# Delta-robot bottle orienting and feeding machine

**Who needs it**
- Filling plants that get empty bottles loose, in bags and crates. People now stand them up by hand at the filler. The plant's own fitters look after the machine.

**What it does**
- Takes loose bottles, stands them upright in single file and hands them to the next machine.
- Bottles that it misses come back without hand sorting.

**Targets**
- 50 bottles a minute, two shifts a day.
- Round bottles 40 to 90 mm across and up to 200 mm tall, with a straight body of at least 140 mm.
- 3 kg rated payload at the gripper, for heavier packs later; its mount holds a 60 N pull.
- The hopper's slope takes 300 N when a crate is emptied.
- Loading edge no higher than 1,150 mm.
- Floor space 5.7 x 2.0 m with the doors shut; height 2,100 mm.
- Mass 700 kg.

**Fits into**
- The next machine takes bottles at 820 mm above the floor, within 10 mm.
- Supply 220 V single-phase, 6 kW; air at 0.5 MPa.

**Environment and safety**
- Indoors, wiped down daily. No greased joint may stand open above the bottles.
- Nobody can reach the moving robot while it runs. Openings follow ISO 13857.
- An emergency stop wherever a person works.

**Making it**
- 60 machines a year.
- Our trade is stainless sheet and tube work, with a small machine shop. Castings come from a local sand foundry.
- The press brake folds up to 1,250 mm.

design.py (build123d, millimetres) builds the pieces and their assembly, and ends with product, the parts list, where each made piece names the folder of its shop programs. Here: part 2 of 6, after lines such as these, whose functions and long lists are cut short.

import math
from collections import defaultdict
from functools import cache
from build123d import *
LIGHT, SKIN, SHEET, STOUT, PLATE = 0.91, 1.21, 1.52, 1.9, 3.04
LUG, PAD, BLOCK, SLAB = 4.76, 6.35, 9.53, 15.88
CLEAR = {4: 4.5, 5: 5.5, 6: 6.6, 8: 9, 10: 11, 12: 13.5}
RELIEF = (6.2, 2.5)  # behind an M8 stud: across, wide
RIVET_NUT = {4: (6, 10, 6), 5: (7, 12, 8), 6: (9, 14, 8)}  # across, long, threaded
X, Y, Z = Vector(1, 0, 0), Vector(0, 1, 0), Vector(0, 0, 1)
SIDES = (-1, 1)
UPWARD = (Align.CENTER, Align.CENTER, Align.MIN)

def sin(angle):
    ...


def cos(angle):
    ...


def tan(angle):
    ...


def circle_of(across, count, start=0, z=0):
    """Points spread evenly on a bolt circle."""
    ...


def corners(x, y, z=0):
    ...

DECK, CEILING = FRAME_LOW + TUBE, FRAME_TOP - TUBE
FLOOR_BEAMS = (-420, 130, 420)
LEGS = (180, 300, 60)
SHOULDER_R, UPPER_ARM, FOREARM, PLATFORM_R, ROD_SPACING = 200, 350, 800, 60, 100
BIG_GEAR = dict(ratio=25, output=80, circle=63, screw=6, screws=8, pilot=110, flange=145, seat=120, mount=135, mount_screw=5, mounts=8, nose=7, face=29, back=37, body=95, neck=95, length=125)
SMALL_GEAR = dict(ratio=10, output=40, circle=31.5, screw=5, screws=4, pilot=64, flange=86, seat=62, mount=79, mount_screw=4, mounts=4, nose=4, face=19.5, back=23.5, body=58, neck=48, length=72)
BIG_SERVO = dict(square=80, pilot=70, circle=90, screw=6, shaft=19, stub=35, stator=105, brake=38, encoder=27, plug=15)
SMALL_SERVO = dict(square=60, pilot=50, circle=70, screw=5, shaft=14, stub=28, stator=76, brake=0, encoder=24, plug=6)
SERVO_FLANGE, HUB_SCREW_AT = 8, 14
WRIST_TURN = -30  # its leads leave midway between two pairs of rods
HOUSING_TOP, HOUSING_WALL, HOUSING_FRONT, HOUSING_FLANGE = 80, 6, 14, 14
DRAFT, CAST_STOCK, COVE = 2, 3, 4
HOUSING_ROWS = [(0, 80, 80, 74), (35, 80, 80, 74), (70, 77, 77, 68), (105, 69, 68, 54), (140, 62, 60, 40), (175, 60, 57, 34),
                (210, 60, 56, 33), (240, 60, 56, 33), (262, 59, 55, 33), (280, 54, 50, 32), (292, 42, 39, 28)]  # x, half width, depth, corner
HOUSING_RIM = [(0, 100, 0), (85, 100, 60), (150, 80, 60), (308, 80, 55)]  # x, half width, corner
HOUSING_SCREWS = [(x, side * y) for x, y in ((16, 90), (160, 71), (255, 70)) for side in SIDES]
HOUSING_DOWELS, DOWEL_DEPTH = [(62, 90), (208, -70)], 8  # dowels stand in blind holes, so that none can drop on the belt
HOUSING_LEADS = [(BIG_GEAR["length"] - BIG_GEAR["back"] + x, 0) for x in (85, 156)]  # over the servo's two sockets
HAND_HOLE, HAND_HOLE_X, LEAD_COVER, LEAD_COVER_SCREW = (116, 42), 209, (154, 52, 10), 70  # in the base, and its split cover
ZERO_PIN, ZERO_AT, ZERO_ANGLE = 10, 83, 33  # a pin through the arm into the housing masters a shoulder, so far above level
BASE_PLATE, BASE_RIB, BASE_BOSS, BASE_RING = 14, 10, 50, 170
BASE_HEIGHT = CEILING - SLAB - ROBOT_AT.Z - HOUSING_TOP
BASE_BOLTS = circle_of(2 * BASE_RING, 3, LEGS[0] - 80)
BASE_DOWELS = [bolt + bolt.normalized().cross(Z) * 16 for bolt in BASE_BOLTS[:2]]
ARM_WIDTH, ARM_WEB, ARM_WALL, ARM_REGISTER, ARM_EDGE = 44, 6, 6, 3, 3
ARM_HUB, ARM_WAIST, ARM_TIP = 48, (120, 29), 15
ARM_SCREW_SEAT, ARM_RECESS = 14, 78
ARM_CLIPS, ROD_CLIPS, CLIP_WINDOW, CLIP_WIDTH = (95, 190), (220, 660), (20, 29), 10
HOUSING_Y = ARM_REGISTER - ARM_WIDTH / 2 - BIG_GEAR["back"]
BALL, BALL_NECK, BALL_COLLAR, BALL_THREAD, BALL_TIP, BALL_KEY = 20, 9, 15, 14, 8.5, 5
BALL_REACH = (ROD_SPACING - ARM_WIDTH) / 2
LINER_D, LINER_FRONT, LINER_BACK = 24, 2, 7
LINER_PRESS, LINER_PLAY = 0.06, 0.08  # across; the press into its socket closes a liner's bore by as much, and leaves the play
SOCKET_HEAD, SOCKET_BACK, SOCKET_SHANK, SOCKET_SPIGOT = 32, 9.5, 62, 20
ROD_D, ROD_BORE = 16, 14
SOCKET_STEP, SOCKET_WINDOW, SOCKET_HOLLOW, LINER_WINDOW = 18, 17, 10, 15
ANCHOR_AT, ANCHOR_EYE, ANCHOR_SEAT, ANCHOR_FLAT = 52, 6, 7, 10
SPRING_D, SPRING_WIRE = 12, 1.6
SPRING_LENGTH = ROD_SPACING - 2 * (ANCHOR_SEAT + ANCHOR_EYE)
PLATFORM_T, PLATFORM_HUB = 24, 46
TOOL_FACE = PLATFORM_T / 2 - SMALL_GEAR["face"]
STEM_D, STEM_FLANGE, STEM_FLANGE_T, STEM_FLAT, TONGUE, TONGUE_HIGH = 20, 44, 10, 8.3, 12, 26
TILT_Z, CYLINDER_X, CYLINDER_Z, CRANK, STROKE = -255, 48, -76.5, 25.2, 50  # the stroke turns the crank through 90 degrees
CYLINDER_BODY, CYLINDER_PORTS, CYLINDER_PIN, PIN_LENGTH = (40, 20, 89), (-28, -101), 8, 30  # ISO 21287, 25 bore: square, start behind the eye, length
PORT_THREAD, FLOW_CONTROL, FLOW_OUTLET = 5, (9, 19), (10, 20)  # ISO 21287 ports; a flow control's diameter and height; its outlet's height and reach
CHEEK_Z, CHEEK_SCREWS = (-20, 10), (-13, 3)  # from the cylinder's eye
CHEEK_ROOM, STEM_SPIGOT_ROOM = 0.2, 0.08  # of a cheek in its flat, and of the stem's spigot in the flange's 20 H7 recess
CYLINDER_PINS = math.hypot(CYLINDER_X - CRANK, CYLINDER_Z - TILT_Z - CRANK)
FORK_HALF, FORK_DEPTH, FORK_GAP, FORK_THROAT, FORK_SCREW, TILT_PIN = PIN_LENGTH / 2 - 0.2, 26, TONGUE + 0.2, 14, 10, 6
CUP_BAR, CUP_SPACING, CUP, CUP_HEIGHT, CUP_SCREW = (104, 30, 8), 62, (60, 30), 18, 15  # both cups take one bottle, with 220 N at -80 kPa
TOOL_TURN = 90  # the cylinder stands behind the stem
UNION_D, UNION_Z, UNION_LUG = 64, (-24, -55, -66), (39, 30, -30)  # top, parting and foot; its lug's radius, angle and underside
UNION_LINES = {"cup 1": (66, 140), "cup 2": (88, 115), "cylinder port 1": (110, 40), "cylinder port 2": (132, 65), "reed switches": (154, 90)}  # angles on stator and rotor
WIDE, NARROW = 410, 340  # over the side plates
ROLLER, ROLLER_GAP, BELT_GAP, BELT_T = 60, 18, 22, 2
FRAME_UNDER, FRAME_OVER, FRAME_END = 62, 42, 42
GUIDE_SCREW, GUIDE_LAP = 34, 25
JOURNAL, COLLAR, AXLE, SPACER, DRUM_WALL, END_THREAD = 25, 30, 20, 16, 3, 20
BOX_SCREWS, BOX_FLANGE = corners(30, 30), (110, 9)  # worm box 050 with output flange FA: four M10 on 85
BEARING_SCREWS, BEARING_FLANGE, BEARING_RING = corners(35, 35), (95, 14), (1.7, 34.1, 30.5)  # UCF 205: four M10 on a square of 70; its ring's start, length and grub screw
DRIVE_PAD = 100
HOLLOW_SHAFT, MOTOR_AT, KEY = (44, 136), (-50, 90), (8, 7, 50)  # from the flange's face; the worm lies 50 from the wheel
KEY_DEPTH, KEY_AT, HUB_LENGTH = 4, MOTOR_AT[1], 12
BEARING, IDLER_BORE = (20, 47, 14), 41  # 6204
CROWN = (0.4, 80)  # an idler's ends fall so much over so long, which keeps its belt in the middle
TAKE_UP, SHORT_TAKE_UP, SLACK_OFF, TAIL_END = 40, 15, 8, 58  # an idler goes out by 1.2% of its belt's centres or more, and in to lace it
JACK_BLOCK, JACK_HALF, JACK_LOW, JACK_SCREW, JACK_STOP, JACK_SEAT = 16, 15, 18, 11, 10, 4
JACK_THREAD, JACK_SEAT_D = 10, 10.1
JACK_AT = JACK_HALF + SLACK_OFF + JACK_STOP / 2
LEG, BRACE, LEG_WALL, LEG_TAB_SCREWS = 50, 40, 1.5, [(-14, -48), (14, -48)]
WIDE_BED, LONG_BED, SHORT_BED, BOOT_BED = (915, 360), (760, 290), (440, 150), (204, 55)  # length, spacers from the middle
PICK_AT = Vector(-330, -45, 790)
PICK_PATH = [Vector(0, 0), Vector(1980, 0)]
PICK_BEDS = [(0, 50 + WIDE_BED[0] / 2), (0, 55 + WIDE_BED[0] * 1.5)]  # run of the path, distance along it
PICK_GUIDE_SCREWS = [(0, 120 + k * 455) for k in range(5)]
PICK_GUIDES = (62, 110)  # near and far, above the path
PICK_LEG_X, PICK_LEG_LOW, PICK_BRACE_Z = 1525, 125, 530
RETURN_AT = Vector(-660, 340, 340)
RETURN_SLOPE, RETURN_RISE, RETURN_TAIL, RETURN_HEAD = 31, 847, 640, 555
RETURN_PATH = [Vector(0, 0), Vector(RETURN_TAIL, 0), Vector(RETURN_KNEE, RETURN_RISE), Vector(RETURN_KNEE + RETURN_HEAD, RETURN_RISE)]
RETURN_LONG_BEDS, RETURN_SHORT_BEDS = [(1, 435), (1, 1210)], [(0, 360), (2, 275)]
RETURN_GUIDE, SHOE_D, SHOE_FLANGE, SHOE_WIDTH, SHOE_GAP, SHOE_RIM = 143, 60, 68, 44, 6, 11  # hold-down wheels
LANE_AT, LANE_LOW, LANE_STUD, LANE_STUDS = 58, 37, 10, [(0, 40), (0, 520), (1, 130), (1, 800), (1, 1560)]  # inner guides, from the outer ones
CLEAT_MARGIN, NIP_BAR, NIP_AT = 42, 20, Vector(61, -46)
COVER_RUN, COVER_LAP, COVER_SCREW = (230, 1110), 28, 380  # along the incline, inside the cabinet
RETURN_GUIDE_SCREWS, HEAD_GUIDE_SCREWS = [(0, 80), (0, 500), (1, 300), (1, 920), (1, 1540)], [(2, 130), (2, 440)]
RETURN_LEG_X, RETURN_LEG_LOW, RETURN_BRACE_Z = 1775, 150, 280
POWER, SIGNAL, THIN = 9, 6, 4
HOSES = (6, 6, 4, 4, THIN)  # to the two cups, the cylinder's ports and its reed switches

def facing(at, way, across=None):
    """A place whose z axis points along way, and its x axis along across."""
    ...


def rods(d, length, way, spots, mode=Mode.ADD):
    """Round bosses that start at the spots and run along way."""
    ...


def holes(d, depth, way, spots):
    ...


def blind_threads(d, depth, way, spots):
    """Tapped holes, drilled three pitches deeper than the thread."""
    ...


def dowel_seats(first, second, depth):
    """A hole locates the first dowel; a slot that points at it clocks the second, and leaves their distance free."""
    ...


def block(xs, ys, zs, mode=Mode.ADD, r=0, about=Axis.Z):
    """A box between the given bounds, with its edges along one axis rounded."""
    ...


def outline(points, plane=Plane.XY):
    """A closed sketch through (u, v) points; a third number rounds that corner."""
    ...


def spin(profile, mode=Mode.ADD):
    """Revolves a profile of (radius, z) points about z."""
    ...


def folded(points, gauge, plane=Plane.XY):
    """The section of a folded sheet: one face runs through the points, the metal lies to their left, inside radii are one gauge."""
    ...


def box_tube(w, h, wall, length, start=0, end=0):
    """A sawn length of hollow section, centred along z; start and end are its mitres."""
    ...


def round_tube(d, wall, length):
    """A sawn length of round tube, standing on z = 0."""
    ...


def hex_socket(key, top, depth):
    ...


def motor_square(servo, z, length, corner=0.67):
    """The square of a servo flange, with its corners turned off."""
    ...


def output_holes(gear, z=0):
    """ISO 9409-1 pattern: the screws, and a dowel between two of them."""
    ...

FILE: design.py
def reducer_case(gear, servo):
    with BuildPart() as case:
        g = {key: value / 2 for key, value in gear.items()}
        nose, face, back, neck, length = (-gear[key] for key in ("nose", "face", "back", "neck", "length"))
        spin([(0, nose), (g["pilot"] - 1, nose), (g["pilot"], nose - 1), (g["pilot"], face), (g["flange"], face), (g["flange"], back),
              (g["seat"] - 0.01, back), (g["seat"] - 0.01, back - 9), (g["seat"] - 1, back - 10), (g["body"], back - 10), (g["body"], neck), (0, neck)])
        motor_square(servo, neck, neck - length)
        holes(gear["output"] + 0.1, gear["length"] / 2 + 0.1, -Z, [(0, 0, 0)])
        holes(servo["shaft"] + 16.1, gear["length"], -Z, [(0, 0, 0)])
        holes(servo["pilot"] + 0.02, 3.5, Z, [(0, 0, length)])
        holes(CLEAR[gear["mount_screw"]], face - back, -Z, circle_of(gear["mount"], gear["mounts"], 0, face))
        holes(servo["screw"], 15, Z, circle_of(servo["circle"], 4, 45, length))
        holes(7, servo["square"], -X, [(0, 0, length + HUB_SCREW_AT)])
    return case.part


def reducer_output(gear):
    """Output flange and planet carrier, on the reducer's own bearings."""
    screws, dowel = output_holes(gear)
    with BuildPart() as output:
        spin([(0, 0), (gear["output"] / 2 - 0.5, 0), (gear["output"] / 2 - 0.01, -0.5), (gear["output"] / 2 - 0.01, -gear["length"] / 2), (0, -gear["length"] / 2)])
        holes(gear["output"] / 2, 5, -Z, [(0, 0, 0)])
        holes(12.1, 15, Z, [(0, 0, -gear["length"] / 2)])
        holes(gear["screw"], 13, -Z, screws)
        holes(gear["screw"] + 0.01, 8, -Z, dowel)
    return output.part


def reducer_input(gear, servo):
    """Sun pinion and the keyed hub for the motor shaft."""
    with BuildPart() as sun:
        rods(servo["shaft"] + 16, gear["length"] / 2 - 4.2, Z, [(0, 0, 4 - gear["length"])])
        rods(12, 15, Z, [(0, 0, -gear["length"] / 2 - 0.5)])
        holes(servo["shaft"] + 0.01, servo["stub"] + 1, Z, [(0, 0, -gear["length"])])
        block((0, servo["shaft"] / 2 + 2.8), (-2.51, 2.51), (-gear["length"], servo["stub"] + 1 - gear["length"]), Mode.SUBTRACT)
        holes(5, servo["square"], -X, [(0, 0, HUB_SCREW_AT - gear["length"])])
    return sun.part


def motor_section(servo, z, length, plug=None, corner=0.67):
    """A length of the motor's body, fluted so that a key reaches the flange screws."""
    motor_square(servo, z, length, corner)
    holes(2.2 * servo["screw"], length, -Z, circle_of(servo["circle"], 4, 45, z))
    holes(2.2 * servo["screw"], length, -Z, circle_of(servo["circle"] + 10, 4, 45, z))
    if plug:
        block((-10, 10), (0, servo["square"] / 2 + servo["plug"]), (plug - 9, plug + 9), r=3, about=Axis.Y)


def servo_plugs(servo):
    """Where the power plug and the encoder plug stand behind the flange."""
    return 20 - servo["stator"], -servo["stator"] - servo["brake"] - 13


def servo_stator(servo):
    with BuildPart() as stator:
        motor_section(servo, -SERVO_FLANGE, servo["stator"] - SERVO_FLANGE, servo_plugs(servo)[0])
        motor_square(servo, 0, SERVO_FLANGE)
        rods(servo["pilot"], 3, Z, [(0, 0, 0)])
        holes(CLEAR[servo["screw"]], SERVO_FLANGE, -Z, circle_of(servo["circle"], 4, 45))
        holes(servo["shaft"] + 0.1, servo["stator"] + 3, -Z, [(0, 0, 3)])
        holes(servo["square"] / 2 + 1, servo["stator"] - 29.8, -Z, [(0, 0, -14.9)])
    return stator.part


def servo_rotor(servo):
    with BuildPart() as rotor:
        rods(servo["shaft"], servo["stub"] + servo["stator"], -Z, [(0, 0, servo["stub"])])
        rods(servo["square"] / 2, servo["stator"] - 30, -Z, [(0, 0, -15)])
        block((0, servo["shaft"] / 2 + 2.5), (-2.5, 2.5), (6, servo["stub"] - 2))
        rods(10, servo["brake"] + 15, -Z, [(0, 0, -servo["stator"])])
    return rotor.part


def servo_encoder(servo):
    front = -servo["stator"] - servo["brake"]
    with BuildPart() as encoder:
        motor_section(servo, front, servo["encoder"], servo_plugs(servo)[1], corner=0.55)
        holes(10.2, 16, -Z, [(0, 0, front)])
    return encoder.part


@cache
def make_shoulder_reducer():
    return reducer_case(BIG_GEAR, BIG_SERVO)


@cache
def make_shoulder_output():
    return reducer_output(BIG_GEAR)


@cache
def make_shoulder_sun():
    return reducer_input(BIG_GEAR, BIG_SERVO)


@cache
def make_shoulder_stator():
    return servo_stator(BIG_SERVO)


@cache
def make_shoulder_rotor():
    return servo_rotor(BIG_SERVO)


@cache
def make_shoulder_brake():
    with BuildPart() as brake:
        motor_section(BIG_SERVO, -BIG_SERVO["stator"], BIG_SERVO["brake"])
        holes(10.2, BIG_SERVO["brake"], -Z, [(0, 0, -BIG_SERVO["stator"])])
    return brake.part


@cache
def make_shoulder_encoder():
    return servo_encoder(BIG_SERVO)


@cache
def make_wrist_reducer():
    return reducer_case(SMALL_GEAR, SMALL_SERVO)


@cache
def make_wrist_output():
    return reducer_output(SMALL_GEAR)


@cache
def make_wrist_sun():
    return reducer_input(SMALL_GEAR, SMALL_SERVO)


@cache
def make_wrist_stator():
    return servo_stator(SMALL_SERVO)


@cache
def make_wrist_rotor():
    return servo_rotor(SMALL_SERVO)


@cache
def make_wrist_encoder():
    return servo_encoder(SMALL_SERVO)


# ---------------------------------------------------------------- robot castings

def housing_body(wall=0, top=HOUSING_TOP + 10):
    """The housing's outside, or with a wall the room in it: U sections that narrow from reducer to motor, drafted toward the open top."""
    sections, length = [], HOUSING_ROWS[-1][0]
    for x, half, depth, corner in HOUSING_ROWS:
        lean = 2 * x / length - 1
        x = min(x, length - wall) if x else HOUSING_FRONT if wall else -4
        wide = half - wall + (top - HOUSING_TOP) * tan(1)
        narrow = wide - (top + depth) * tan(1)
        plane = Plane((x, 0, 0), x_dir=Y, z_dir=(cos(lean), 0, -sin(lean)))
        rim = HOUSING_TOP - HOUSING_FLANGE + 1
        side = [(wide, top)] if wall else [(half + COVE, top), (half + COVE - 0.5, rim), (half - 0.3, rim - COVE, 2 * COVE)]
        side.append((narrow, wall - depth, corner - wall))
        sections.append(outline(side + [(-u, *rest) for u, *rest in side[::-1]], plane).face().outer_wire())
    body = Solid.make_loft(sections)
    return body.fillet(COVE, [edge for edge in body.faces().sort_by(Axis.X)[0].edges() if edge.center().Z < top - 5]) if wall else body


def housing_blank():
    """The housing as cast, with stock on its top and front."""
    rim = [(x if x else -5.8, y, r) for x, y, r in HOUSING_RIM]
    with BuildPart() as casting:
        add(housing_body())
        split(bisect_by=Plane.XY.offset(HOUSING_TOP - 5), keep=Keep.BOTTOM)
        extrude(outline(rim + [(x, -y, r) for x, y, r in rim[::-1]], Plane.XY.offset(HOUSING_TOP + CAST_STOCK)), -HOUSING_FLANGE - CAST_STOCK, taper=1)
        add(housing_body(HOUSING_WALL), mode=Mode.SUBTRACT)
    return casting.part


@cache
def make_drive_housing():
    with BuildPart() as housing:
        add(housing_blank())
        split(bisect_by=Plane.YZ)
        split(bisect_by=Plane.XY.offset(HOUSING_TOP), keep=Keep.BOTTOM)
        holes(BIG_GEAR["seat"], HOUSING_FRONT + 4, X, [(0, 0, 0)])
        holes(BIG_GEAR["mount_screw"], HOUSING_FRONT + 4, X, [(0, p.X, p.Y) for p in circle_of(BIG_GEAR["mount"], BIG_GEAR["mounts"])])
        holes(ZERO_PIN, DOWEL_DEPTH, X, [(0, ZERO_AT * cos(ZERO_ANGLE), ZERO_AT * sin(ZERO_ANGLE))])
        holes(8, HOUSING_FLANGE, -Z, [(x, y, HOUSING_TOP) for x, y in HOUSING_SCREWS])
        holes(6, DOWEL_DEPTH, -Z, [(x, y, HOUSING_TOP) for x, y in HOUSING_DOWELS])
    return housing.part


def housing_place(leg):
    return Rot(0, 0, leg) * facing((SHOULDER_R, HOUSING_Y, 0), Z, -Y)


def on_housings(spots, z=0):
    return [(housing_place(leg) * Pos(x, y, z)).position for leg in LEGS for x, y in spots]


def housing_dowel_pairs():
    spots = on_housings(HOUSING_DOWELS)
    return list(zip(spots[::2], spots[1::2]))


def base_blank(stock=0):
    """The base as cast: a pinwheel plate, a ring wall through three bosses, and a rib along each housing."""
    (_, wide, _), (step, _, _), (waist, slim, _), (end, _, corner) = HOUSING_RIM
    lobe = [(-190, -45, 30), (-95, -18, 20), (-3, -18, 12), (-3, wide + 3, 10), (step, wide + 3, 60), (waist, slim + 3, 60), (end + 3, slim + 3, corner), (end + 3, -slim - 3, corner), (waist, -slim - 10, 40)]
    shape = [(*tuple((housing_place(leg) * Pos(x, y)).position)[:2], r) for leg in sorted(LEGS, reverse=True) for x, y, r in lobe]
    top = BASE_HEIGHT + stock
    with BuildPart() as base:
        extrude(outline(shape, Plane.XY.offset(-stock)), BASE_PLATE + stock, taper=DRAFT)
        inner, outer, wall_top, lean = BASE_RING - 20, BASE_RING - 20 + BASE_RIB, BASE_HEIGHT - 12, 50 * tan(DRAFT)
        spin([(inner - lean - 4, BASE_PLATE - 1), (inner - lean - 4, BASE_PLATE), (inner - lean, BASE_PLATE + 4), (inner, wall_top, 3), (outer, wall_top, 3), (outer + lean, BASE_PLATE + 4), (outer + lean + 4, BASE_PLATE), (outer + lean + 4, BASE_PLATE - 1)])
        with Locations(*[Pos(bolt.X, bolt.Y, BASE_PLATE - 1) for bolt in BASE_BOLTS]):
            root = BASE_BOSS / 2 + (BASE_HEIGHT - BASE_PLATE + 1) * tan(DRAFT)
            Cone(root, BASE_BOSS / 2 - stock * tan(DRAFT), top - BASE_PLATE + 1, align=UPWARD)
            Cone(root + COVE, root - 2, COVE + 2, align=UPWARD)
        for leg in LEGS:
            with BuildSketch(Plane(housing_place(leg) * Pos(140, -45, BASE_PLATE - 1) * Rot(0, 0, 3))) as rib:
                SlotOverall(290, BASE_RIB + 3)
            extrude(rib.sketch, 26, taper=DRAFT)
            extrude(offset(rib.sketch, COVE, mode=Mode.PRIVATE), COVE + 2, taper=45)
            with BuildSketch(Plane(housing_place(leg) * Pos(HAND_HOLE_X, 0, BASE_PLATE))) as hand_hole:
                RectangleRounded(*HAND_HOLE, 10)
            extrude(hand_hole.sketch, BASE_PLATE + stock, dir=-Z, taper=DRAFT, mode=Mode.SUBTRACT)
    return base.part


@cache
def make_robot_base():
    with BuildPart() as base:
        add(base_blank())
        holes(CLEAR[12], BASE_HEIGHT, Z, BASE_BOLTS)
        holes(CLEAR[8], BASE_PLATE, Z, on_housings(HOUSING_SCREWS))
        for pair in housing_dowel_pairs():
            dowel_seats(*pair, BASE_PLATE)
        holes(6, DOWEL_DEPTH + 2, -Z, [spot + Z * BASE_HEIGHT for spot in BASE_DOWELS])
        holes(5, BASE_PLATE, Z, on_housings([(HAND_HOLE_X + end * LEAD_COVER_SCREW, 0) for end in SIDES]))
    return base.part


@cache
def make_lead_cover():
    """Split cable entry: it closes a hand hole round two made-up leads, and grips them."""
    length, width, thick = LEAD_COVER
    with BuildPart() as cover:
        block((-length / 2, length / 2), (-width / 2, width / 2), (0, thick), r=8)
        for (x, _), d in zip(HOUSING_LEADS, (POWER, SIGNAL)):
            holes(d + 0.5, thick, Z, [(x - HAND_HOLE_X, 0, 0)])
        holes(CLEAR[5], thick, Z, [(end * LEAD_COVER_SCREW, 0, 0) for end in SIDES])
    return cover.part


# ---------------------------------------------------------------- robot links

def tangent_chain(circles):
    """The outline round a row of circles (x, radius) on the x axis, joined by their tangents."""
    with BuildSketch() as chain:
        for (a, big), (b, small) in zip(circles, circles[1:]):
            s = (big - small) / (b - a)
            c = math.sqrt(1 - s * s)
            Polygon((a + big * s, -big * c), (b + small * s, -small * c), (b + small * s, small * c), (a + big * s, big * c), align=None)
        for x, r in (circles[0], circles[-1]):
            with Locations((x, 0)):
                Circle(r)
    return chain.sketch


def arm_outline():
    with BuildSketch() as shape:
        add(tangent_chain([(0, ARM_HUB), (ARM_WAIST[0] + 20, ARM_WAIST[1] - 8)]))
        add(tangent_chain([(0, ARM_WAIST[1] + 7), (UPPER_ARM, ARM_TIP)]))
        fillet(shape.vertices().filter_by(lambda v: 50 < v.X < 150), 400)
    return shape.sketch


def arm_pocket():
    with BuildSketch() as pocket:
        add(arm_outline())
        offset(amount=-ARM_WALL)
        with Locations((UPPER_ARM / 2 + 12, 0)):
            Rectangle(UPPER_ARM - 76, 100, mode=Mode.INTERSECT)
        fillet(pocket.vertices().filter_by(lambda v: v.X < 51 or v.X > UPPER_ARM - 27), 7)
    return pocket.sketch


@cache
def make_upper_arm():
    """z is the shoulder axis; the reducer's flange sits in the register at -z."""
    half = ARM_WIDTH / 2
    screws, dowel = output_holes(BIG_GEAR, -half)
    with BuildPart() as arm:
        extrude(arm_outline(), half, both=True)
        fillet(arm.edges().filter_by(lambda e: e.bounding_box().size.Z < 0.01), ARM_EDGE)
        for side in SIDES:
            extrude(Pos(0, 0, side * ARM_WEB / 2) * arm_pocket(), side * half, mode=Mode.SUBTRACT)
        holes(BIG_GEAR["output"], ARM_REGISTER, Z, [(0, 0, -half)])
        holes(ARM_RECESS, ARM_WIDTH - ARM_REGISTER - ARM_SCREW_SEAT, -Z, [(0, 0, half)])
        holes(CLEAR[BIG_GEAR["screw"]], ARM_WIDTH, Z, screws)
        holes(BIG_GEAR["screw"], ARM_REGISTER + DOWEL_DEPTH, Z, dowel)
        holes(4, ARM_WIDTH, Z, [(x, 0, -half) for x in ARM_CLIPS])
        holes(ZERO_PIN, ARM_WIDTH, Z, [(ZERO_AT, 0, -half)])
        for side in SIDES:
            blind_threads(8, BALL_THREAD + 2, Z * -side, [(UPPER_ARM, 0, side * half)])
    return arm.part


@cache
def make_arm_clip():
    """Stands on the arm's web, and holds the bundle just clear of its flanges."""
    (wide, high), low = CLIP_WINDOW, (ARM_WIDTH - ARM_WEB) / 2 + 1.5
    with BuildPart() as clip:
        block((-6, 10), (-6, 6), (0, 3))
        block((6, 6 + CLIP_WIDTH), (-6, 6), (0, low))
        block((6, 6 + CLIP_WIDTH), (-wide / 2 + 2, wide / 2 - 2), (low - 2, low + high + 2), r=4, about=Axis.X)
        block((6, 6 + CLIP_WIDTH), (-wide / 2 + 3.5, wide / 2 - 3.5), (low, low + high), Mode.SUBTRACT, r=2, about=Axis.X)
        holes(CLEAR[4], 3, Z, [(0, 0, 0)])
    return clip.part


@cache
def make_rod_clip():
    (wide, high), near = CLIP_WINDOW, -ROD_D / 2 - 1.5
    with BuildPart() as clip:
        rods(ROD_D + 4, CLIP_WIDTH, Z, [(0, 0, 0)])
        block((-wide / 2 - 1.5, wide / 2 + 1.5), (near + 2, near - high - 1.5), (0, CLIP_WIDTH), r=4)
        block((-wide / 2, wide / 2), (near, near - high), (0, CLIP_WIDTH), Mode.SUBTRACT, r=2.5)
        holes(ROD_D, CLIP_WIDTH, Z, [(0, 0, 0)])
    return clip.part


def ball_stud_blank(stock=0):
    """As turned, with stock on the ball for grinding."""
    neck = BALL_NECK / 2
    with BuildPart() as stud:
        Sphere(BALL / 2 + stock)
        split(bisect_by=Plane.XY.offset(BALL_TIP), keep=Keep.BOTTOM)
        end = -BALL_REACH - BALL_THREAD
        spin([(0, 0), (neck, 0), (neck, -19), (BALL_COLLAR / 2, -24), (BALL_COLLAR / 2, -BALL_REACH), (RELIEF[0] / 2, -BALL_REACH),
              (RELIEF[0] / 2, -BALL_REACH - RELIEF[1]), (4, -BALL_REACH - RELIEF[1]), (4, end + 1), (3, end), (0, end)])
        fillet(stud.edges().filter_by(GeomType.CIRCLE).filter_by(lambda e: abs(e.radius - neck) < 0.01 and e.arc_center.Z > -12), 1)
        holes(BALL_KEY, BALL_KEY + 3, -Z, [(0, 0, BALL_TIP)])
    return stud.part


@cache
def make_ball_stud():
    """The origin is the ball's centre; a hex key in its tip screws it home."""
    with BuildPart() as stud:
        add(ball_stud_blank())
        hex_socket(BALL_KEY, BALL_TIP, BALL_KEY)
    return stud.part


def socket_blank():
    """The socket as turned: ball-shaped head, shank, and hollow spigot for the tube."""
    spigot, end = ROD_BORE / 2 - 0.06, SOCKET_SHANK + SOCKET_SPIGOT
    with BuildPart() as blank:
        Sphere(SOCKET_HEAD / 2)
        spin([(0, 0), (ROD_D / 2, 0), (ROD_D / 2, SOCKET_SHANK), (spigot, SOCKET_SHANK), (spigot, end - 0.5), (spigot - 0.5, end), (0, end)])
        fillet(blank.edges().filter_by(GeomType.CIRCLE).filter_by(lambda e: abs(e.radius - ROD_D / 2) < 0.01 and e.arc_center.Z < 20), 8)
        holes(SOCKET_HOLLOW, SOCKET_SPIGOT, -Z, [(0, 0, end)])
    return blank.part


@cache
def make_socket():
    """A ring socket that opens toward +y; the origin is the ball's centre."""
    r = SOCKET_HEAD / 2
    with BuildPart() as socket:
        add(socket_blank())
        block((-r, r), (LINER_FRONT, r), (-r, SOCKET_STEP), Mode.SUBTRACT)
        block((-r, r), (-r, -SOCKET_BACK), (-r, SOCKET_STEP), Mode.SUBTRACT)
        holes(LINER_D, LINER_FRONT + LINER_BACK, -Y, [(0, LINER_FRONT, 0)])
        holes(SOCKET_WINDOW, r, -Y, [(0, 0, 0)])
        block((-r, r), (ANCHOR_SEAT, r), (ANCHOR_AT - ANCHOR_FLAT / 2, ANCHOR_AT + ANCHOR_FLAT / 2), Mode.SUBTRACT)
        holes(4, ROD_D, -Y, [(0, ANCHOR_SEAT, ANCHOR_AT)])
    return socket.part

@cache
def make_liner():
    """Wraps half of the ball; it opens toward +z."""
    outer, bore = (LINER_D + LINER_PRESS) / 2, (BALL + LINER_PRESS + LINER_PLAY) / 2
    with BuildPart() as liner:
        spin([(0, -LINER_BACK), (outer - 0.4, -LINER_BACK), (outer, 0.6 - LINER_BACK), (outer, LINER_FRONT), (0, LINER_FRONT)])
        Sphere(bore, mode=Mode.SUBTRACT)
        holes(2 * bore, LINER_FRONT, Z, [(0, 0, 0)])
        holes(LINER_WINDOW, LINER_BACK, -Z, [(0, 0, 0)])
    return liner.part


@cache
def make_forearm_tube():
    with BuildPart() as tube:
        round_tube(ROD_D, (ROD_D - ROD_BORE) / 2, FOREARM - 2 * SOCKET_SHANK)
    return tube.part


@cache
def make_spring_anchor():
    """Eye post, M4."""
    with BuildPart() as anchor:
        rods(4, 9, -Z, [(0, 0, 0)])
        rods(7, 2, Z, [(0, 0, 0)])
        extrude(outline([(-3.5, 2), (3.5, 2), (3.5, ANCHOR_EYE + 3.5, 3), (-3.5, ANCHOR_EYE + 3.5, 3)], Plane.XZ), 1, both=True)
        holes(3, 2, Y, [(0, -1, ANCHOR_EYE - 0.5)])
    return anchor.part


@cache
def make_forearm_spring():
    with BuildPart() as spring:
        round_tube(SPRING_D, SPRING_WIRE, SPRING_LENGTH)
    return spring.part


def platform_outline():
    with BuildSketch() as shape:
        Circle(PLATFORM_HUB)
        with PolarLocations(PLATFORM_R - 12, 3, LEGS[0]):
            Rectangle(48, ARM_WIDTH)
        fillet(shape.vertices().filter_by(lambda v: math.hypot(v.X, v.Y) < PLATFORM_HUB + 1), 8)
        fillet(shape.vertices().filter_by(lambda v: math.hypot(v.X, v.Y) > PLATFORM_R + 12), 4)
    return shape.sketch


@cache
def make_platform():
    with BuildPart() as platform:
        extrude(platform_outline(), PLATFORM_T / 2, both=True)
        holes(SMALL_GEAR["pilot"] + 0.02, PLATFORM_T, -Z, [(0, 0, PLATFORM_T / 2)])
        blind_threads(SMALL_GEAR["mount_screw"], 10, -Z, circle_of(SMALL_GEAR["mount"], SMALL_GEAR["mounts"], WRIST_TURN, PLATFORM_T / 2))
        blind_threads(5, 10, Z, [union_lug(-PLATFORM_T / 2).rotate(Axis.Z, TOOL_TURN)])
        for leg in LEGS:
            out, along = Vector(cos(leg), sin(leg)), Vector(-sin(leg), cos(leg))
            for side in SIDES:
                blind_threads(8, BALL_THREAD + 2, along * -side, [out * PLATFORM_R + along * side * ARM_WIDTH / 2])
    return platform.part


# ---------------------------------------------------------------- suction tool

def stem_blank():
    r, flange, spigot, under = STEM_D / 2, STEM_FLANGE / 2, SMALL_GEAR["output"] / 4 - STEM_SPIGOT_ROOM / 2, TOOL_FACE - STEM_FLANGE_T
    with BuildPart() as blank:
        spin([(0, TOOL_FACE + 4), (spigot - 0.5, TOOL_FACE + 4), (spigot, TOOL_FACE + 3.5), (spigot, TOOL_FACE), (flange, TOOL_FACE), (flange, under),
              (r, under, 1), (r, TILT_Z - 7), (r - 1, TILT_Z - 8), (0, TILT_Z - 8)])
    return blank.part


@cache
def make_tool_stem():
    """Its top is the mate of an ISO 9409-1-31.5-4-M5 flange."""
    screws, dowel = output_holes(SMALL_GEAR, TOOL_FACE)
    with BuildPart() as stem:
        add(stem_blank())
        holes(CLEAR[5], STEM_FLANGE_T, -Z, screws)
        holes(5, DOWEL_DEPTH - 2, -Z, dowel)
        for side in SIDES:
            block((-STEM_D, STEM_D), (side * TONGUE / 2, side * STEM_D), (TILT_Z - STEM_D, TILT_Z + TONGUE_HIGH), Mode.SUBTRACT)
            block((-STEM_D, STEM_D), (side * STEM_FLAT, side * STEM_D), [CYLINDER_Z + z + end * CHEEK_ROOM / 2 for end, z in zip(SIDES, CHEEK_Z)], Mode.SUBTRACT)
        holes(TILT_PIN + 2, TONGUE, Y, [(0, -TONGUE / 2, TILT_Z)])
        holes(CLEAR[5], STEM_D, -Y, [(0, STEM_FLAT, CYLINDER_Z + z) for z in CHEEK_SCREWS])
    return stem.part


@cache
def make_tilt_bush():
    with BuildPart() as bush:
        round_tube(TILT_PIN + 2, 0.98, TONGUE)
    return bush.part


def fork_outline():
    """Seen along the tilt pin, with the crank up to the right."""
    with BuildSketch() as shape:
        add(Rot(0, 0, 45) * tangent_chain([(0, STEM_D / 2), (CRANK / cos(45), 9)]))
        Rectangle(STEM_D, FORK_DEPTH, align=(Align.CENTER, Align.MAX))
        fillet(shape.vertices().filter_by(lambda v: abs(v.X - STEM_D / 2) < 0.01 and v.Y > -10), 6)
    return shape.sketch


@cache
def make_tilt_fork():
    """The stem's tongue and the cylinder's rod eye both lie in its gap."""
    with BuildPart() as fork:
        extrude(Plane.XZ * fork_outline(), FORK_HALF, both=True)
        block((-40, 40), (-FORK_GAP / 2, FORK_GAP / 2), (-FORK_THROAT, 40), Mode.SUBTRACT)
        holes(TILT_PIN, 2 * FORK_HALF, Y, [(0, -FORK_HALF, 0)])
        holes(CYLINDER_PIN, 2 * FORK_HALF, Y, [(CRANK, -FORK_HALF, CRANK)])
        blind_threads(5, 9, Z, [(0, side * FORK_SCREW, -FORK_DEPTH) for side in SIDES])
    return fork.part


def cup_screws(z=0):
    return [Vector(side * CUP_SPACING / 2 + end * CUP_SCREW, 0, z) for side in SIDES for end in SIDES]


@cache
def make_cup_bar():
    """Lies along the bottle."""
    with BuildPart() as bar:
        Box(*CUP_BAR, align=UPWARD)
        holes(CLEAR[5], CUP_BAR[2], Z, [(0, side * FORK_SCREW, 0) for side in SIDES])
        holes(CLEAR[4], CUP_BAR[2], Z, cup_screws())
    return bar.part


@cache
def make_suction_cup():
    """Oval bellows cup on its holder, whose nipple takes a hose 6 x 4."""
    oval = lambda less, z: Pos(0, 0, z) * SlotOverall(CUP[0] - less, CUP[1] - less)
    holder, bellows, hollow = oval(10, 0), [oval(10, -8), oval(2, -11.5), oval(10, -14.5), oval(0, -CUP_HEIGHT)], [oval(16, -9), oval(13, -14.5), oval(3, -CUP_HEIGHT)]
    with BuildPart() as cup:
        extrude(holder, -8)
        loft(bellows, ruled=True)
        loft(hollow, ruled=True, mode=Mode.SUBTRACT)
        rods(5, 22, Y, [(0, 0, -4)])
        holes(3.5, 22, Y, [(0, 0, -4)])
        holes(4, 8, -Z, [(0, 0, -1.5)])
        holes(4, 6, -Z, [(side * CUP_SCREW, 0, 0) for side in SIDES])
    return cup.part


def cylinder_ports():
    return [Vector(CYLINDER_BODY[0] / 2, 0, z) for z in CYLINDER_PORTS]


@cache
def make_tilt_cylinder():
    """Compact cylinder 25 x 50, air-cushioned at both ends, on a swivel flange; the origin is its eye, 8 x 16, and the rod leaves toward -z."""
    square, start, length = CYLINDER_BODY
    with BuildPart() as barrel:
        rods(16, 16, Y, [(0, -8, 0)])
        block((-8, 8), (-8, 8), (-start, 0))
        block((-square / 2, square / 2), (-square / 2, square / 2), (-start - length, 6 - start), r=5)
        for side in SIDES:
            block((-2.5, 2.5), (side * (square / 2 - 4), side * square), (-start - length, -start), Mode.SUBTRACT)
        holes(PORT_THREAD, 6, -X, cylinder_ports())
        holes(25.05, STROKE + 12, -Z, [(0, 0, -start - 12)])
        holes(10.05, length, -Z, [(0, 0, -start - 20)])
        holes(CYLINDER_PIN + 0.03, 16, Y, [(0, -8, 0)])
    return barrel.part


@cache
def make_flow_control():
    """Throttles the air that leaves a port; its outlet swivels, and takes a hose of 4."""
    (d, high), (level, reach) = FLOW_CONTROL, FLOW_OUTLET
    with BuildPart() as valve:
        rods(d, high, Z, [(0, 0, 0)])
        rods(PORT_THREAD, 4, -Z, [(0, 0, 0)])
        rods(d - 1, reach, X, [(0, 0, level)])
        holes(HOSES[2], 12, -X, [(reach, 0, level)])
        block((-2.5, 2.5), (-0.4, 0.4), (high - 1, high), Mode.SUBTRACT)
    return valve.part


@cache
def make_tilt_piston():
    """With its rod, lock nut and M8 rod eye, 8 x 12."""
    top = -CYLINDER_BODY[1] - 12
    with BuildPart() as piston:
        rods(25, 12, -Z, [(0, 0, top)])
        rods(10, CYLINDER_PINS + top - 8, -Z, [(0, 0, top)])
        rods(11.5, 30, Z, [(0, 0, 8 - CYLINDER_PINS)])
        rods(14, 10, Z, [(0, 0, 30 - CYLINDER_PINS)])
        rods(24, TONGUE, Y, [(0, -TONGUE / 2, -CYLINDER_PINS)])
        holes(CYLINDER_PIN + 0.03, TONGUE, Y, [(0, -TONGUE / 2, -CYLINDER_PINS)])
    return piston.part


@cache
def make_shoulder_screw(d):
    """ISO 7379, 6 or 8 across the shoulder."""
    screw_d, threaded, head, high = {6: (5, 9.5, 10, 4.5), 8: (6, 11, 13, 5.5)}[d]
    with BuildPart() as screw:
        spin([(0, -threaded), (screw_d / 2 - 0.5, -threaded), (screw_d / 2, 0.5 - threaded), (screw_d / 2, 0), (d / 2 - 0.015, 0), (d / 2 - 0.015, PIN_LENGTH),
              (head / 2, PIN_LENGTH), (head / 2, PIN_LENGTH + high), (0, PIN_LENGTH + high)])
        hex_socket(d / 2, PIN_LENGTH + high, 2.5)
    return screw.part


@cache
def make_cylinder_cheek():
    """Two of them sit in the stem's flats and carry the cylinder's eye."""
    (low, top), back, r = CHEEK_Z, -STEM_D / 2, 9
    shape = outline([(back, low, 2), (-back, low, 3), (CYLINDER_X - 26, -r, 8), (CYLINDER_X + r, -r, r - 1), (CYLINDER_X + r, top, r - 1), (back, top, 2)])
    return flat(shape, PAD, (CLEAR[5], [(0, z) for z in CHEEK_SCREWS]), (CYLINDER_PIN, [(CYLINDER_X, 0)]))


def union_port(angle, on_rotor):
    """Where a line leaves the rotary union, and which way."""
    way = Vector(cos(angle), sin(angle))
    return way * (UNION_D / 2 + (2 if on_rotor else 8)) + Z * sum(UNION_Z[on_rotor:][:2]) / 2, way


def union_lug(z):
    return Vector(UNION_LUG[0] * cos(UNION_LUG[1]), UNION_LUG[0] * sin(UNION_LUG[1]), z)


@cache
def make_union_stator():
    """The standing half of the rotary union round the stem."""
    (top, parting, _), (radius, angle, under) = UNION_Z, UNION_LUG
    with BuildPart() as stator:
        rods(UNION_D, top - parting, Z, [(0, 0, parting)])
        with BuildSketch(Plane.XY.offset(under)) as lug:
            with PolarLocations(radius - 3, 1, angle):
                RectangleRounded(18, 14, 3)
        extrude(lug.sketch, -PLATFORM_T / 2 - under)
        for standing, _ in UNION_LINES.values():
            at, way = union_port(standing, False)
            rods(10, 12, -way, [at])
        holes(STEM_D + 12.05, top - parting, Z, [(0, 0, parting)])
        holes(CLEAR[5], -under, Z, [union_lug(under)])
    return stator.part


@cache
def make_union_rotor():
    top, parting, foot = UNION_Z
    with BuildPart() as rotor:
        rods(STEM_D + 12, top - foot, Z, [(0, 0, foot)])
        rods(UNION_D - 8, parting - foot - 0.2, Z, [(0, 0, foot)])
        for _, turning in UNION_LINES.values():
            at, way = union_port(turning, True)
            rods(8, 10, -way, [at])
        holes(STEM_D + 0.04, top - foot, Z, [(0, 0, foot)])
        holes(5, UNION_D, -X, [(0, 0, (parting + foot) / 2)])
    return rotor.part


# ---------------------------------------------------------------- belt conveyors

def on_run(path, run, distance, above=0):
    """A point at a distance along one run of a path, and above it."""
    way = (path[run + 1] - path[run]).normalized()
    return path[run] + way * distance + Z.cross(way) * above


def run_angle(path, run):
    way = path[run + 1] - path[run]
    return math.degrees(math.atan2(way.Y, way.X))


def beside(path, above, past=0):
    """The corners of the line that runs parallel to a path, and past its ends."""
    ways = [(b - a).normalized() for a, b in zip(path, path[1:])]
    line = [point + Z.cross(a + b) * above / (1 + a.dot(b)) for point, a, b in zip(path, [ways[0], *ways], [*ways, ways[-1]])]
    line[0], line[-1] = line[0] - ways[0] * past, line[-1] + ways[-1] * past
    return [(point.X, point.Y) for point in line]


def spacer_spots(path, beds, bed):
    return [on_run(path, run, middle + side * bed[1]) for run, middle in beds for side in SIDES]


def jack_way(angle):
    """Into a conveyor from its idler, and down from there."""
    inward = Vector(cos(angle), sin(angle))
    return inward, Z.cross(inward) * -math.copysign(1, inward.X)


def jack_screws(at, angle):
    """The two screws of a jack's stop."""
    inward, down = jack_way(angle)
    return [at + inward * JACK_AT + down * (JACK_LOW + side * JACK_SCREW) for side in SIDES]


def drive_seat(at):
    """The shaft's hole, and four slots that take the bolts of either the worm box or the flange bearing."""
    with BuildSketch() as seat:
        with Locations(at):
            Circle(COLLAR / 2 + 3)
        for near, far in zip(BOX_SCREWS, BEARING_SCREWS):
            SlotCenterPoint(tuple(at + (near + far) / 2)[:2], tuple(at + far)[:2], CLEAR[10])
    return seat.sketch


def pierced(shape, *patterns):
    """A sketch less round holes: each pattern is (diameter, points)."""
    with BuildSketch() as sketch:
        add(shape)
        for d, spots in patterns:
            with Locations(*[tuple(spot)[:2] for spot in spots]):
                Circle(d / 2, mode=Mode.SUBTRACT)
    return sketch.sketch


def side_seats(piece):
    """Where a conveyor's side takes rivet nuts, for its guides and for what it stands on."""
    head = [spot + Y * RETURN_RISE for spot in leg_holes(RETURN_AT, RETURN_LEG_X)]
    return {
        "Pick side": [(5, guide_holes(PICK_PATH, PICK_GUIDE_SCREWS)), (6, leg_holes(PICK_AT, PICK_LEG_X) + leg_holes(PICK_AT, FLOOR_BEAMS[1]))],
        "Return side": [(5, guide_holes(RETURN_PATH, RETURN_GUIDE_SCREWS + HEAD_GUIDE_SCREWS)), (6, head + leg_holes(RETURN_AT, FLOOR_BEAMS[0]))],
        "Elevator side": [(6, sum(hanger_holes(), []))],
    }[piece]


def side_plate(piece, shape, drive, idler, angle, spacers, take_up=TAKE_UP):
    """A conveyor's side, flat in x and y: seat and bolts at the drive, take-up slot and jack at the idler."""
    patterns = [(RIVET_NUT[d][0], spots) for d, spots in side_seats(piece)]
    with BuildPart() as plate:
        with BuildSketch():
            add(pierced(shape, (CLEAR[5], jack_screws(idler, angle)), (CLEAR[8], spacers), *patterns))
            add(drive_seat(drive), mode=Mode.SUBTRACT)
            with Locations(idler + jack_way(angle)[0] * (SLACK_OFF - take_up) / 2):
                SlotCenterToCenter(SLACK_OFF + take_up, CLEAR[8], rotation=angle, mode=Mode.SUBTRACT)
        extrude(amount=PLATE)
    return plate.part


def frame_outline(path, drive_end, *lobes):
    """The band along a path, longer at the idler and with a pad at the drive."""
    tail = -1 - drive_end
    outward = (path[tail] - path[1 if drive_end else -2]).normalized()
    line = [point + outward * (TAIL_END - FRAME_END) * (point is path[tail]) for point in path]
    with BuildSketch() as shape:
        add(band(line, -FRAME_UNDER, FRAME_OVER, FRAME_END))
        with Locations(path[drive_end] - Y * (FRAME_UNDER - DRIVE_PAD / 2) / 2):
            RectangleRounded(DRIVE_PAD, DRIVE_PAD / 2 + FRAME_UNDER, 8)
        for spot in lobes:
            with Locations(spot):
                Circle(26)
    return shape.sketch


def flat(shape, gauge, *patterns):
    with BuildPart() as plate:
        extrude(pierced(shape, *patterns), gauge)
    return plate.part


def band(path, low, high, past=0, r=6):
    lower, upper = beside(path, low, past), beside(path, high, past)
    return outline([(*point, r if k in (0, len(path) - 1) else 0) for line in (lower, upper[::-1]) for k, point in enumerate(line)])


def loop(path, r, hollow=SHOE_D / 2):
    """What a belt encloses that runs r from the path; it passes its hollow corners under hold-down wheels."""
    with BuildSketch() as area:
        lower, upper = beside(path, -r), beside(path, r)
        turns = [0, *(run_angle(path, k + 1) - run_angle(path, k) for k in range(len(path) - 2)), 0]
        radius = lambda turn: 0 if not turn else r if turn > 0 else hollow + ROLLER / 2 + BELT_T - r
        add(outline([(*p, radius(turn)) for p, turn in zip(lower, turns)] + [(*p, radius(-turn)) for p, turn in zip(upper, turns)][::-1]))
        with Locations(path[0], path[-1]):
            Circle(r)
    return area.sketch


def belt(path, width, cleat=0, pitch=200, margin=0):
    """A closed belt in x and y, centred across z."""
    half = width / 2 - PLATE - BELT_GAP
    with BuildPart() as loop_:
        extrude(loop(path, ROLLER / 2 + BELT_T) - loop(path, ROLLER / 2), half, both=True)
        if cleat:
            with BuildSketch() as cleats:
                for run in range(len(path) - 1):
                    count = int((path[run + 1] - path[run]).length // pitch)
                    first = ((path[run + 1] - path[run]).length - (count - 1) * pitch) / 2
                    with Locations(*[on_run(path, run, first + k * pitch, side * (ROLLER / 2 + BELT_T + cleat / 2 - 0.5)) for k in range(count) for side in SIDES]):
                        Rectangle(4, cleat + 1, rotation=run_angle(path, run))
            extrude(cleats.sketch, half - margin, both=True)
    return loop_.part


def bed(width, size):
    """Slider bed under the belt; the spacers clamp its flanges to the side plates."""
    half, top = width / 2 - PLATE, ROLLER / 2 - 0.1
    with BuildPart() as channel:
        extrude(folded([(half, -15), (half, top), (-half, top), (-half, -15)], SKIN, Plane.YZ), size[0] / 2, both=True)
        holes(CLEAR[8], 2 * half, Y, [(side * size[1], -half, 0) for side in SIDES])
    return channel.part


@cache
def make_wide_bed():
    return bed(WIDE, WIDE_BED)


@cache
def make_long_bed():
    return bed(NARROW, LONG_BED)


@cache
def make_short_bed():
    return bed(NARROW, SHORT_BED)


def tapped_bar(profile, length):
    """A round bar, centred on z, with an M8 thread in each end; the profile gives its upper half."""
    with BuildPart() as bar:
        spin([(0, -length / 2), *((r, -z) for r, z in profile[::-1]), *profile, (0, length / 2)])
        for side in SIDES:
            blind_threads(8, END_THREAD, Z * -side, [(0, 0, side * length / 2)])
    return bar.part


def spacer(length):
    return tapped_bar([(SPACER / 2, length / 2 - 0.5), (SPACER / 2 - 0.5, length / 2)], length)


@cache
def make_wide_spacer():
    return spacer(WIDE - 2 * PLATE - 2 * SKIN)


@cache
def make_narrow_spacer():
    return spacer(NARROW - 2 * PLATE - 2 * SKIN)


def axle(length, wheel):
    """Dead axle: its shoulders locate the inner rings of a wheel of that length. Seats are k6."""
    shoulder, seat = wheel / 2 - BEARING[2], AXLE / 2 + 0.005
    return tapped_bar([(AXLE / 2 + 2.5, shoulder), (seat, shoulder), (seat, length / 2 - 0.8), (seat - 0.8, length / 2)], length)


def roller_length(width):
    return round(width - 2 * PLATE - 2 * ROLLER_GAP)


@cache
def make_wide_axle():
    return axle(WIDE - 2 * PLATE, roller_length(WIDE))


@cache
def make_narrow_axle():
    return axle(NARROW - 2 * PLATE, roller_length(NARROW))


def idler(d, length, crowned=False, flange=None):
    """A wheel with a 6204 seat, N7, in each end; a flange (across, thick) lies toward -z."""
    seat, half, bore = BEARING[1] / 2 - 0.005, length / 2, IDLER_BORE / 2
    rim = d / 2 - CROWN[0] * crowned
    upper = [(d / 2, half - CROWN[1])] * crowned + [(rim, half - 1), (rim - 1, half), (seat + 0.5, half), (seat, half - 0.5), (seat, half - BEARING[2]), (bore, half - BEARING[2])]
    lower = [(r, -z) for r, z in upper[::-1]]
    if flange:
        lower[-2:] = [(flange[0] / 2 - 0.5, -half), (flange[0] / 2, 0.5 - half), (flange[0] / 2, flange[1] - half), (rim, flange[1] - half)]
    with BuildPart() as wheel:
        spin(upper + lower)
    return wheel.part


@cache
def make_wide_idler():
    return idler(ROLLER, roller_length(WIDE), crowned=True)


@cache
def make_narrow_idler():
    return idler(ROLLER, roller_length(NARROW), crowned=True)


@cache
def make_inner_ring():
    with BuildPart() as ring:
        round_tube(28.6, 4.3, BEARING[2])
    return ring.part


@cache
def make_outer_ring():
    """The outer ring of a 6204, with its balls and seals."""
    with BuildPart() as ring:
        spin([(14.35, 0.3), (19.5, 0.3), (19.5, 0), (BEARING[1] / 2, 0), (BEARING[1] / 2, BEARING[2]), (19.5, BEARING[2]), (19.5, BEARING[2] - 0.3), (14.35, BEARING[2] - 0.3)])
    return ring.part


@cache
def make_wide_drum():
    with BuildPart() as drum:
        round_tube(ROLLER, DRUM_WALL, roller_length(WIDE))
    return drum.part


@cache
def make_narrow_drum():
    with BuildPart() as drum:
        round_tube(ROLLER, DRUM_WALL, roller_length(NARROW))
    return drum.part


def shaft_blank(width):
    """A drive shaft, turned from one bar: the flange bearing's journal lies toward -z, the worm box's toward +z."""
    r, half, start, end = JOURNAL / 2 - 0.01, width / 2, width / 2 + HOLLOW_SHAFT[0], width / 2 + HOLLOW_SHAFT[1] - 1
    tip = -half - BEARING_RING[0] - BEARING_RING[1]
    with BuildPart() as blank:
        spin([(0, tip), (r - 1, tip), (r, tip + 1), (r, -half), (COLLAR / 2, -half), (COLLAR / 2, start), (r, start), (r, end - 1), (r - 1, end), (0, end)])
        blind_threads(8, END_THREAD, -Z, [(0, 0, end)])
    return blank.part


def keyway(middle, r=JOURNAL / 2):
    """DIN 6885, 8 wide and 4 deep, toward +x."""
    with BuildSketch(Plane((r - KEY_DEPTH, 0, middle), x_dir=Z, z_dir=X)) as slot:
        SlotOverall(KEY[2], KEY[0])
    extrude(slot.sketch, 10, mode=Mode.SUBTRACT)


def drum_shaft(width):
    with BuildPart() as shaft:
        add(shaft_blank(width))
        keyway(width / 2 + KEY_AT)
    return shaft.part


@cache
def make_wide_shaft():
    return drum_shaft(WIDE)


@cache
def make_narrow_shaft():
    return drum_shaft(NARROW)


@cache
def make_drum_hub():
    """Centres a drum's end, which lies at z = 0, on the shaft; its shoulder squares it. Welded to both."""
    r, plug, bore = ROLLER / 2 - 1, ROLLER / 2 - DRUM_WALL - 0.05, COLLAR / 2
    with BuildPart() as hub:
        spin([(bore, -HUB_LENGTH), (plug - 1, -HUB_LENGTH), (plug, 1 - HUB_LENGTH), (plug, 0), (r, 0), (r, 2), (bore, 2)])
    return hub.part


@cache
def make_key():
    with BuildPart() as key:
        with BuildSketch(Plane((JOURNAL / 2 - KEY_DEPTH, 0, 0), x_dir=Z, z_dir=X)):
            SlotOverall(KEY[2], KEY[0])
        extrude(amount=KEY[1])
    return key.part


@cache
def make_end_washer():
    return flat(Circle(COLLAR / 2 + 1), PLATE, (CLEAR[8], [(0, 0)]))


@cache
def make_flange_bearing():
    """UCF 205, in a stainless housing."""
    square, thick = BEARING_FLANGE
    with BuildPart() as housing:
        block((-square / 2, square / 2), (-square / 2, square / 2), (0, thick), r=12)
        spin([(0, thick), (34, thick), (33, 27, 2), (0, 27)])
        holes(52.1, 27, Z, [(0, 0, 0)])
        holes(12, thick, Z, BEARING_SCREWS)
    return housing.part


@cache
def make_flange_bearing_ring():
    start, length, grub = BEARING_RING
    with BuildPart() as ring:
        rods(34, length, Z, [(0, 0, start)])
        rods(52, 17, Z, [(0, 0, 7.5)])
        holes(JOURNAL + 0.01, length, Z, [(0, 0, start)])
        holes(6, 20, Y, [(0, 0, grub)])
    return ring.part


@cache
def make_bearing_cap():
    with BuildPart() as cap:
        spin([(24.5, 25), (26.05, 25), (26.05, 27), (28, 27), (26, 42, 5), (0, 42), (0, 40), (24, 40, 3)])
    return cap.part


@cache
def make_gear_motor():
    """Worm box 050 on a finned motor. z runs out along the hollow shaft from the output flange's face; the motor hangs toward -y."""
    (mx, mz), (square, thick) = MOTOR_AT, BOX_FLANGE
    near, w = HOLLOW_SHAFT[0] + 2.5, HOLLOW_SHAFT[1] + 2
    with BuildPart() as unit:
        block((-square / 2, square / 2), (-square / 2, square / 2), (0, thick), r=28)
        rods(60, near, Z, [(0, 0, 0)])
        block((-84, 60), (-70, 60), (near, w), r=12)
        block((-74, 50), (-60, 50), (w - 3, w), Mode.SUBTRACT, r=10)
        rods(92, 3, Z, [(0, 0, w - 3)])
        rods(14, 3, Z, [spot + Vector(-12, -5, w - 3) for spot in corners(56, 49)])
        rods(70, 12, -Y, [(mx, -69, mz)])
        rods(120, 10, -Y, [(mx, -80, mz)])
        with BuildSketch(Plane((mx, -88, mz), x_dir=X, z_dir=-Y)) as ribs:
            Circle(52)
            with PolarLocations(54, 24):
                Rectangle(12, 4)
        extrude(ribs.sketch, 132)
        with BuildSketch(Plane((mx, 0, mz), x_dir=X, z_dir=Z)) as cowl:
            add(outline([(0, -219), (61, -219), (61, -268, 12), (0, -268)]))
        revolve(cowl.sketch, Axis((mx, 0, mz), Y))
        block((mx - 105, mx - 45), (-205, -125), (mz - 38, mz + 38), r=6, about=Axis.X)
        holes(40.1, w, Z, [(0, 0, 0)])
        holes(56, 2, -Z, [(0, 0, w)])
        holes(CLEAR[10], thick, Z, BOX_SCREWS)
    return unit.part


@cache
def make_head_gear_motor():
    """The same unit with its flange on the other side: at the return conveyor's head its motor lies above the shaft, clear of the leg."""
    with BuildPart() as unit:
        add(mirror(make_gear_motor(), Plane.YZ, mode=Mode.PRIVATE))
    return unit.part


@cache
def make_worm_wheel():
    """The worm box's hollow output shaft, 92 long."""
    start, end = HOLLOW_SHAFT
    with BuildPart() as hub:
        rods(40, end - start, Z, [(0, 0, start)])
        holes(JOURNAL, end, Z, [(0, 0, 0)])
        block((0, JOURNAL / 2 + 3.3), (-KEY[0] / 2 - 0.01, KEY[0] / 2 + 0.01), (0, end), Mode.SUBTRACT)
    return hub.part


@cache
def make_shaft_cap():
    with BuildPart() as cap:
        spin([(26, -2), (28, -2), (28, 0), (33, 0), (33, 3), (28, 3), (27, 26, 4), (0, 26), (0, 24), (25, 24, 2)])
    return cap.part


@cache
def make_jack_block():
    """On an axle's end, against the inside of a side plate. Its screw runs along x, past the axle, and is turned from the conveyor's end."""
    half = JACK_BLOCK / 2
    with BuildPart() as jack:
        block((-JACK_HALF, JACK_HALF), (-JACK_LOW - 8, JACK_HALF), (-half, half))
        holes(AXLE, JACK_BLOCK, Z, [(0, 0, -half)])
        holes(JACK_THREAD, 2 * JACK_HALF, X, [(-JACK_HALF, -JACK_LOW, 0)])
    return jack.part


@cache
def make_jack_stop():
    """Screwed to the side plate; the jack screw's tip bears in its seat."""
    half = JACK_BLOCK / 2
    with BuildPart() as stop:
        block((-JACK_STOP / 2, JACK_STOP / 2), (-18, 18), (-half, half))
        holes(5, JACK_BLOCK, Z, [(0, side * JACK_SCREW, -half) for side in SIDES])
        holes(JACK_SEAT_D, JACK_SEAT, X, [(-JACK_STOP / 2, 0, 0)])
    return stop.part


def leg_holes(at, x):
    return [Vector(x - at.X + u, v) for u, v in LEG_TAB_SCREWS]


def guide_holes(path, screws):
    return [on_run(path, run, distance, GUIDE_SCREW) for run, distance in screws]


@cache
def make_pick_side():
    return side_plate("Pick side", frame_outline(PICK_PATH, 0), *PICK_PATH, 180, spacer_spots(PICK_PATH, PICK_BEDS, WIDE_BED))


def pick_guide(top):
    path = [PICK_PATH[0] + X * 100, PICK_PATH[1] + X * (TAIL_END - FRAME_END - 1)]
    return flat(band(path, GUIDE_LAP, top, FRAME_END), SHEET, (CLEAR[5], guide_holes(PICK_PATH, PICK_GUIDE_SCREWS)))


@cache
def make_near_guide():
    return pick_guide(PICK_GUIDES[0])


@cache
def make_far_guide():
    return pick_guide(PICK_GUIDES[1])


@cache
def make_pick_belt():
    return belt(PICK_PATH, WIDE)


def shoe_spots():
    """One pair holds the carrying run down at the lower knee, the other holds the return run up at the upper one."""
    reach = ROLLER / 2 + BELT_T + SHOE_D / 2
    return [Vector(*beside(RETURN_PATH, reach)[1]), Vector(*beside(RETURN_PATH, -reach)[2])]


def nip_spot():
    return RETURN_PATH[2] + NIP_AT


@cache
def make_return_side():
    spacers = spacer_spots(RETURN_PATH, RETURN_LONG_BEDS, LONG_BED) + spacer_spots(RETURN_PATH, RETURN_SHORT_BEDS, SHORT_BED)
    return side_plate("Return side", frame_outline(RETURN_PATH, -1, *shoe_spots()), RETURN_PATH[-1], RETURN_PATH[0], 0, [*spacers, *RETURN_PATH[1:3], *shoe_spots(), nip_spot()])


def cover_holes():
    return [on_run(RETURN_PATH, 1, sum(COVER_RUN) / 2 + end * COVER_SCREW, RETURN_GUIDE - COVER_LAP / 2 - 2) for end in SIDES]


@cache
def make_incline_guide():
    low, high = beside(RETURN_PATH, GUIDE_LAP, FRAME_END), beside(RETURN_PATH, RETURN_GUIDE, FRAME_END)
    seam = low[2][0] - 0.5
    shape = outline([(*low[0], 6), low[1], (seam, low[2][1] - 0.3), (seam, high[2][1]), high[2], high[1], (*high[0], 6)])
    return flat(shape, SKIN, (CLEAR[5], guide_holes(RETURN_PATH, RETURN_GUIDE_SCREWS)), (CLEAR[8], shoe_spots()[:1]), (RIVET_NUT[5][0], cover_holes()))


@cache
def make_lane_guide():
    """Stands inboard of the hold-down wheel from the tail to the head, and keeps the bottles within the cleats' width."""
    path = RETURN_PATH[:3]
    low, high = beside(path, LANE_LOW, 20), beside(path, RETURN_GUIDE, 20)
    top = [tuple(on_run(path, 1, (path[2] - path[1]).length - 10, above))[:2] for above in (LANE_LOW, RETURN_GUIDE)]
    return flat(outline([(*low[0], 6), (*low[1], 30), (*top[0], 6), (*top[1], 6), high[1], (*high[0], 6)]), SKIN)


@cache
def make_lane_stud():
    with BuildPart() as stud:
        Cylinder(LANE_STUD / 2, LANE_AT, align=UPWARD)
    return stud.part


@cache
def make_return_cover():
    """Makes a tunnel of the incline, longer than an arm, inside the cabinet's wall."""
    half, top = NARROW / 2 + 2 * SKIN, RETURN_GUIDE + 2 + SKIN
    with BuildPart() as cover:
        extrude(folded([(half, RETURN_GUIDE - COVER_LAP), (half, top), (-half, top), (-half, RETURN_GUIDE - COVER_LAP)], SKIN, Plane.YZ), (COVER_RUN[1] - COVER_RUN[0]) / 2, both=True)
        holes(CLEAR[5], 2 * half, Y, [(end * COVER_SCREW, -half, RETURN_GUIDE - COVER_LAP / 2 - 2) for end in SIDES])
    return cover.part


@cache
def make_head_guide():
    low, high = beside(RETURN_PATH, GUIDE_LAP, FRAME_END), beside(RETURN_PATH, RETURN_GUIDE, FRAME_END)
    notch, step = RETURN_PATH[3].X - BOX_FLANGE[0] / 2 - 2, RETURN_RISE + BOX_FLANGE[0] / 2 + 2
    shape = outline([low[2], (notch, low[2][1]), (notch, step, 6), (low[3][0], step), (*high[3], 6), (low[2][0], high[2][1])])
    return flat(shape, SKIN, (CLEAR[5], guide_holes(RETURN_PATH, HEAD_GUIDE_SCREWS)))


@cache
def make_return_belt():
    return belt(RETURN_PATH, NARROW, 25, 200, CLEAT_MARGIN)


@cache
def make_belt_shoe():
    """A hold-down wheel on two bearings; its flange, toward -z, keeps the belt's edge in line."""
    return idler(SHOE_D, SHOE_WIDTH, flange=(SHOE_FLANGE, SHOE_RIM))

@cache
def make_shoe_axle():
    """Stands on its side plate at -z."""
    half, shoulder, seat = SHOE_WIDTH / 2, SHOE_WIDTH / 2 - BEARING[2], AXLE / 2 + 0.005
    with BuildPart() as pin:
        spin([(0, -half - SHOE_GAP), (seat - 0.8, -half - SHOE_GAP), (seat, 0.8 - half - SHOE_GAP), (seat, -shoulder), (AXLE / 2 + 2.5, -shoulder),
              (AXLE / 2 + 2.5, shoulder), (seat, shoulder), (seat, half - 0.8), (seat - 0.8, half), (0, half)])
        blind_threads(8, END_THREAD, Z, [(0, 0, -half - SHOE_GAP)])
    return pin.part


@cache
def make_nip_bar():
    """Fills the nip where the return run draws in over an upper hold-down wheel."""
    r, length = NIP_BAR / 2, SHOE_GAP + SHOE_WIDTH
    with BuildPart() as bar:
        spin([(0, 0), (r, 0), (r, length - 1), (r - 1, length), (0, length)])
        blind_threads(8, END_THREAD, Z, [(0, 0, 0)])
    return bar.part


def square_leg(low, top):
    with BuildPart() as leg:
        box_tube(LEG, LEG, LEG_WALL, top - low)
    return leg.part


@cache
def make_pick_leg():
    return square_leg(PICK_LEG_LOW, PICK_AT.Z - FRAME_UNDER)


@cache
def make_deck_leg():
    return square_leg(DECK + PAD, PICK_AT.Z - FRAME_UNDER)


@cache
def make_return_leg():
    return square_leg(RETURN_LEG_LOW, RETURN_AT.Z + RETURN_RISE - FRAME_UNDER)


def brace(width):
    with BuildPart() as tube:
        box_tube(BRACE, BRACE, LEG_WALL, width - 2 * LEG)
    return tube.part


@cache
def make_wide_brace():
    return brace(WIDE)


@cache
def make_narrow_brace():
    return brace(NARROW)


@cache
def make_leg_tab():
    return flat(outline([(-22, -100, 3), (22, -100, 3), (22, -36, 3), (-22, -36, 3)]), PLATE, (CLEAR[6], LEG_TAB_SCREWS))


@cache
def make_leg_plug():
    return flat(RectangleRounded(LEG, LEG, 3), BLOCK, (12, [(0, 0)]))
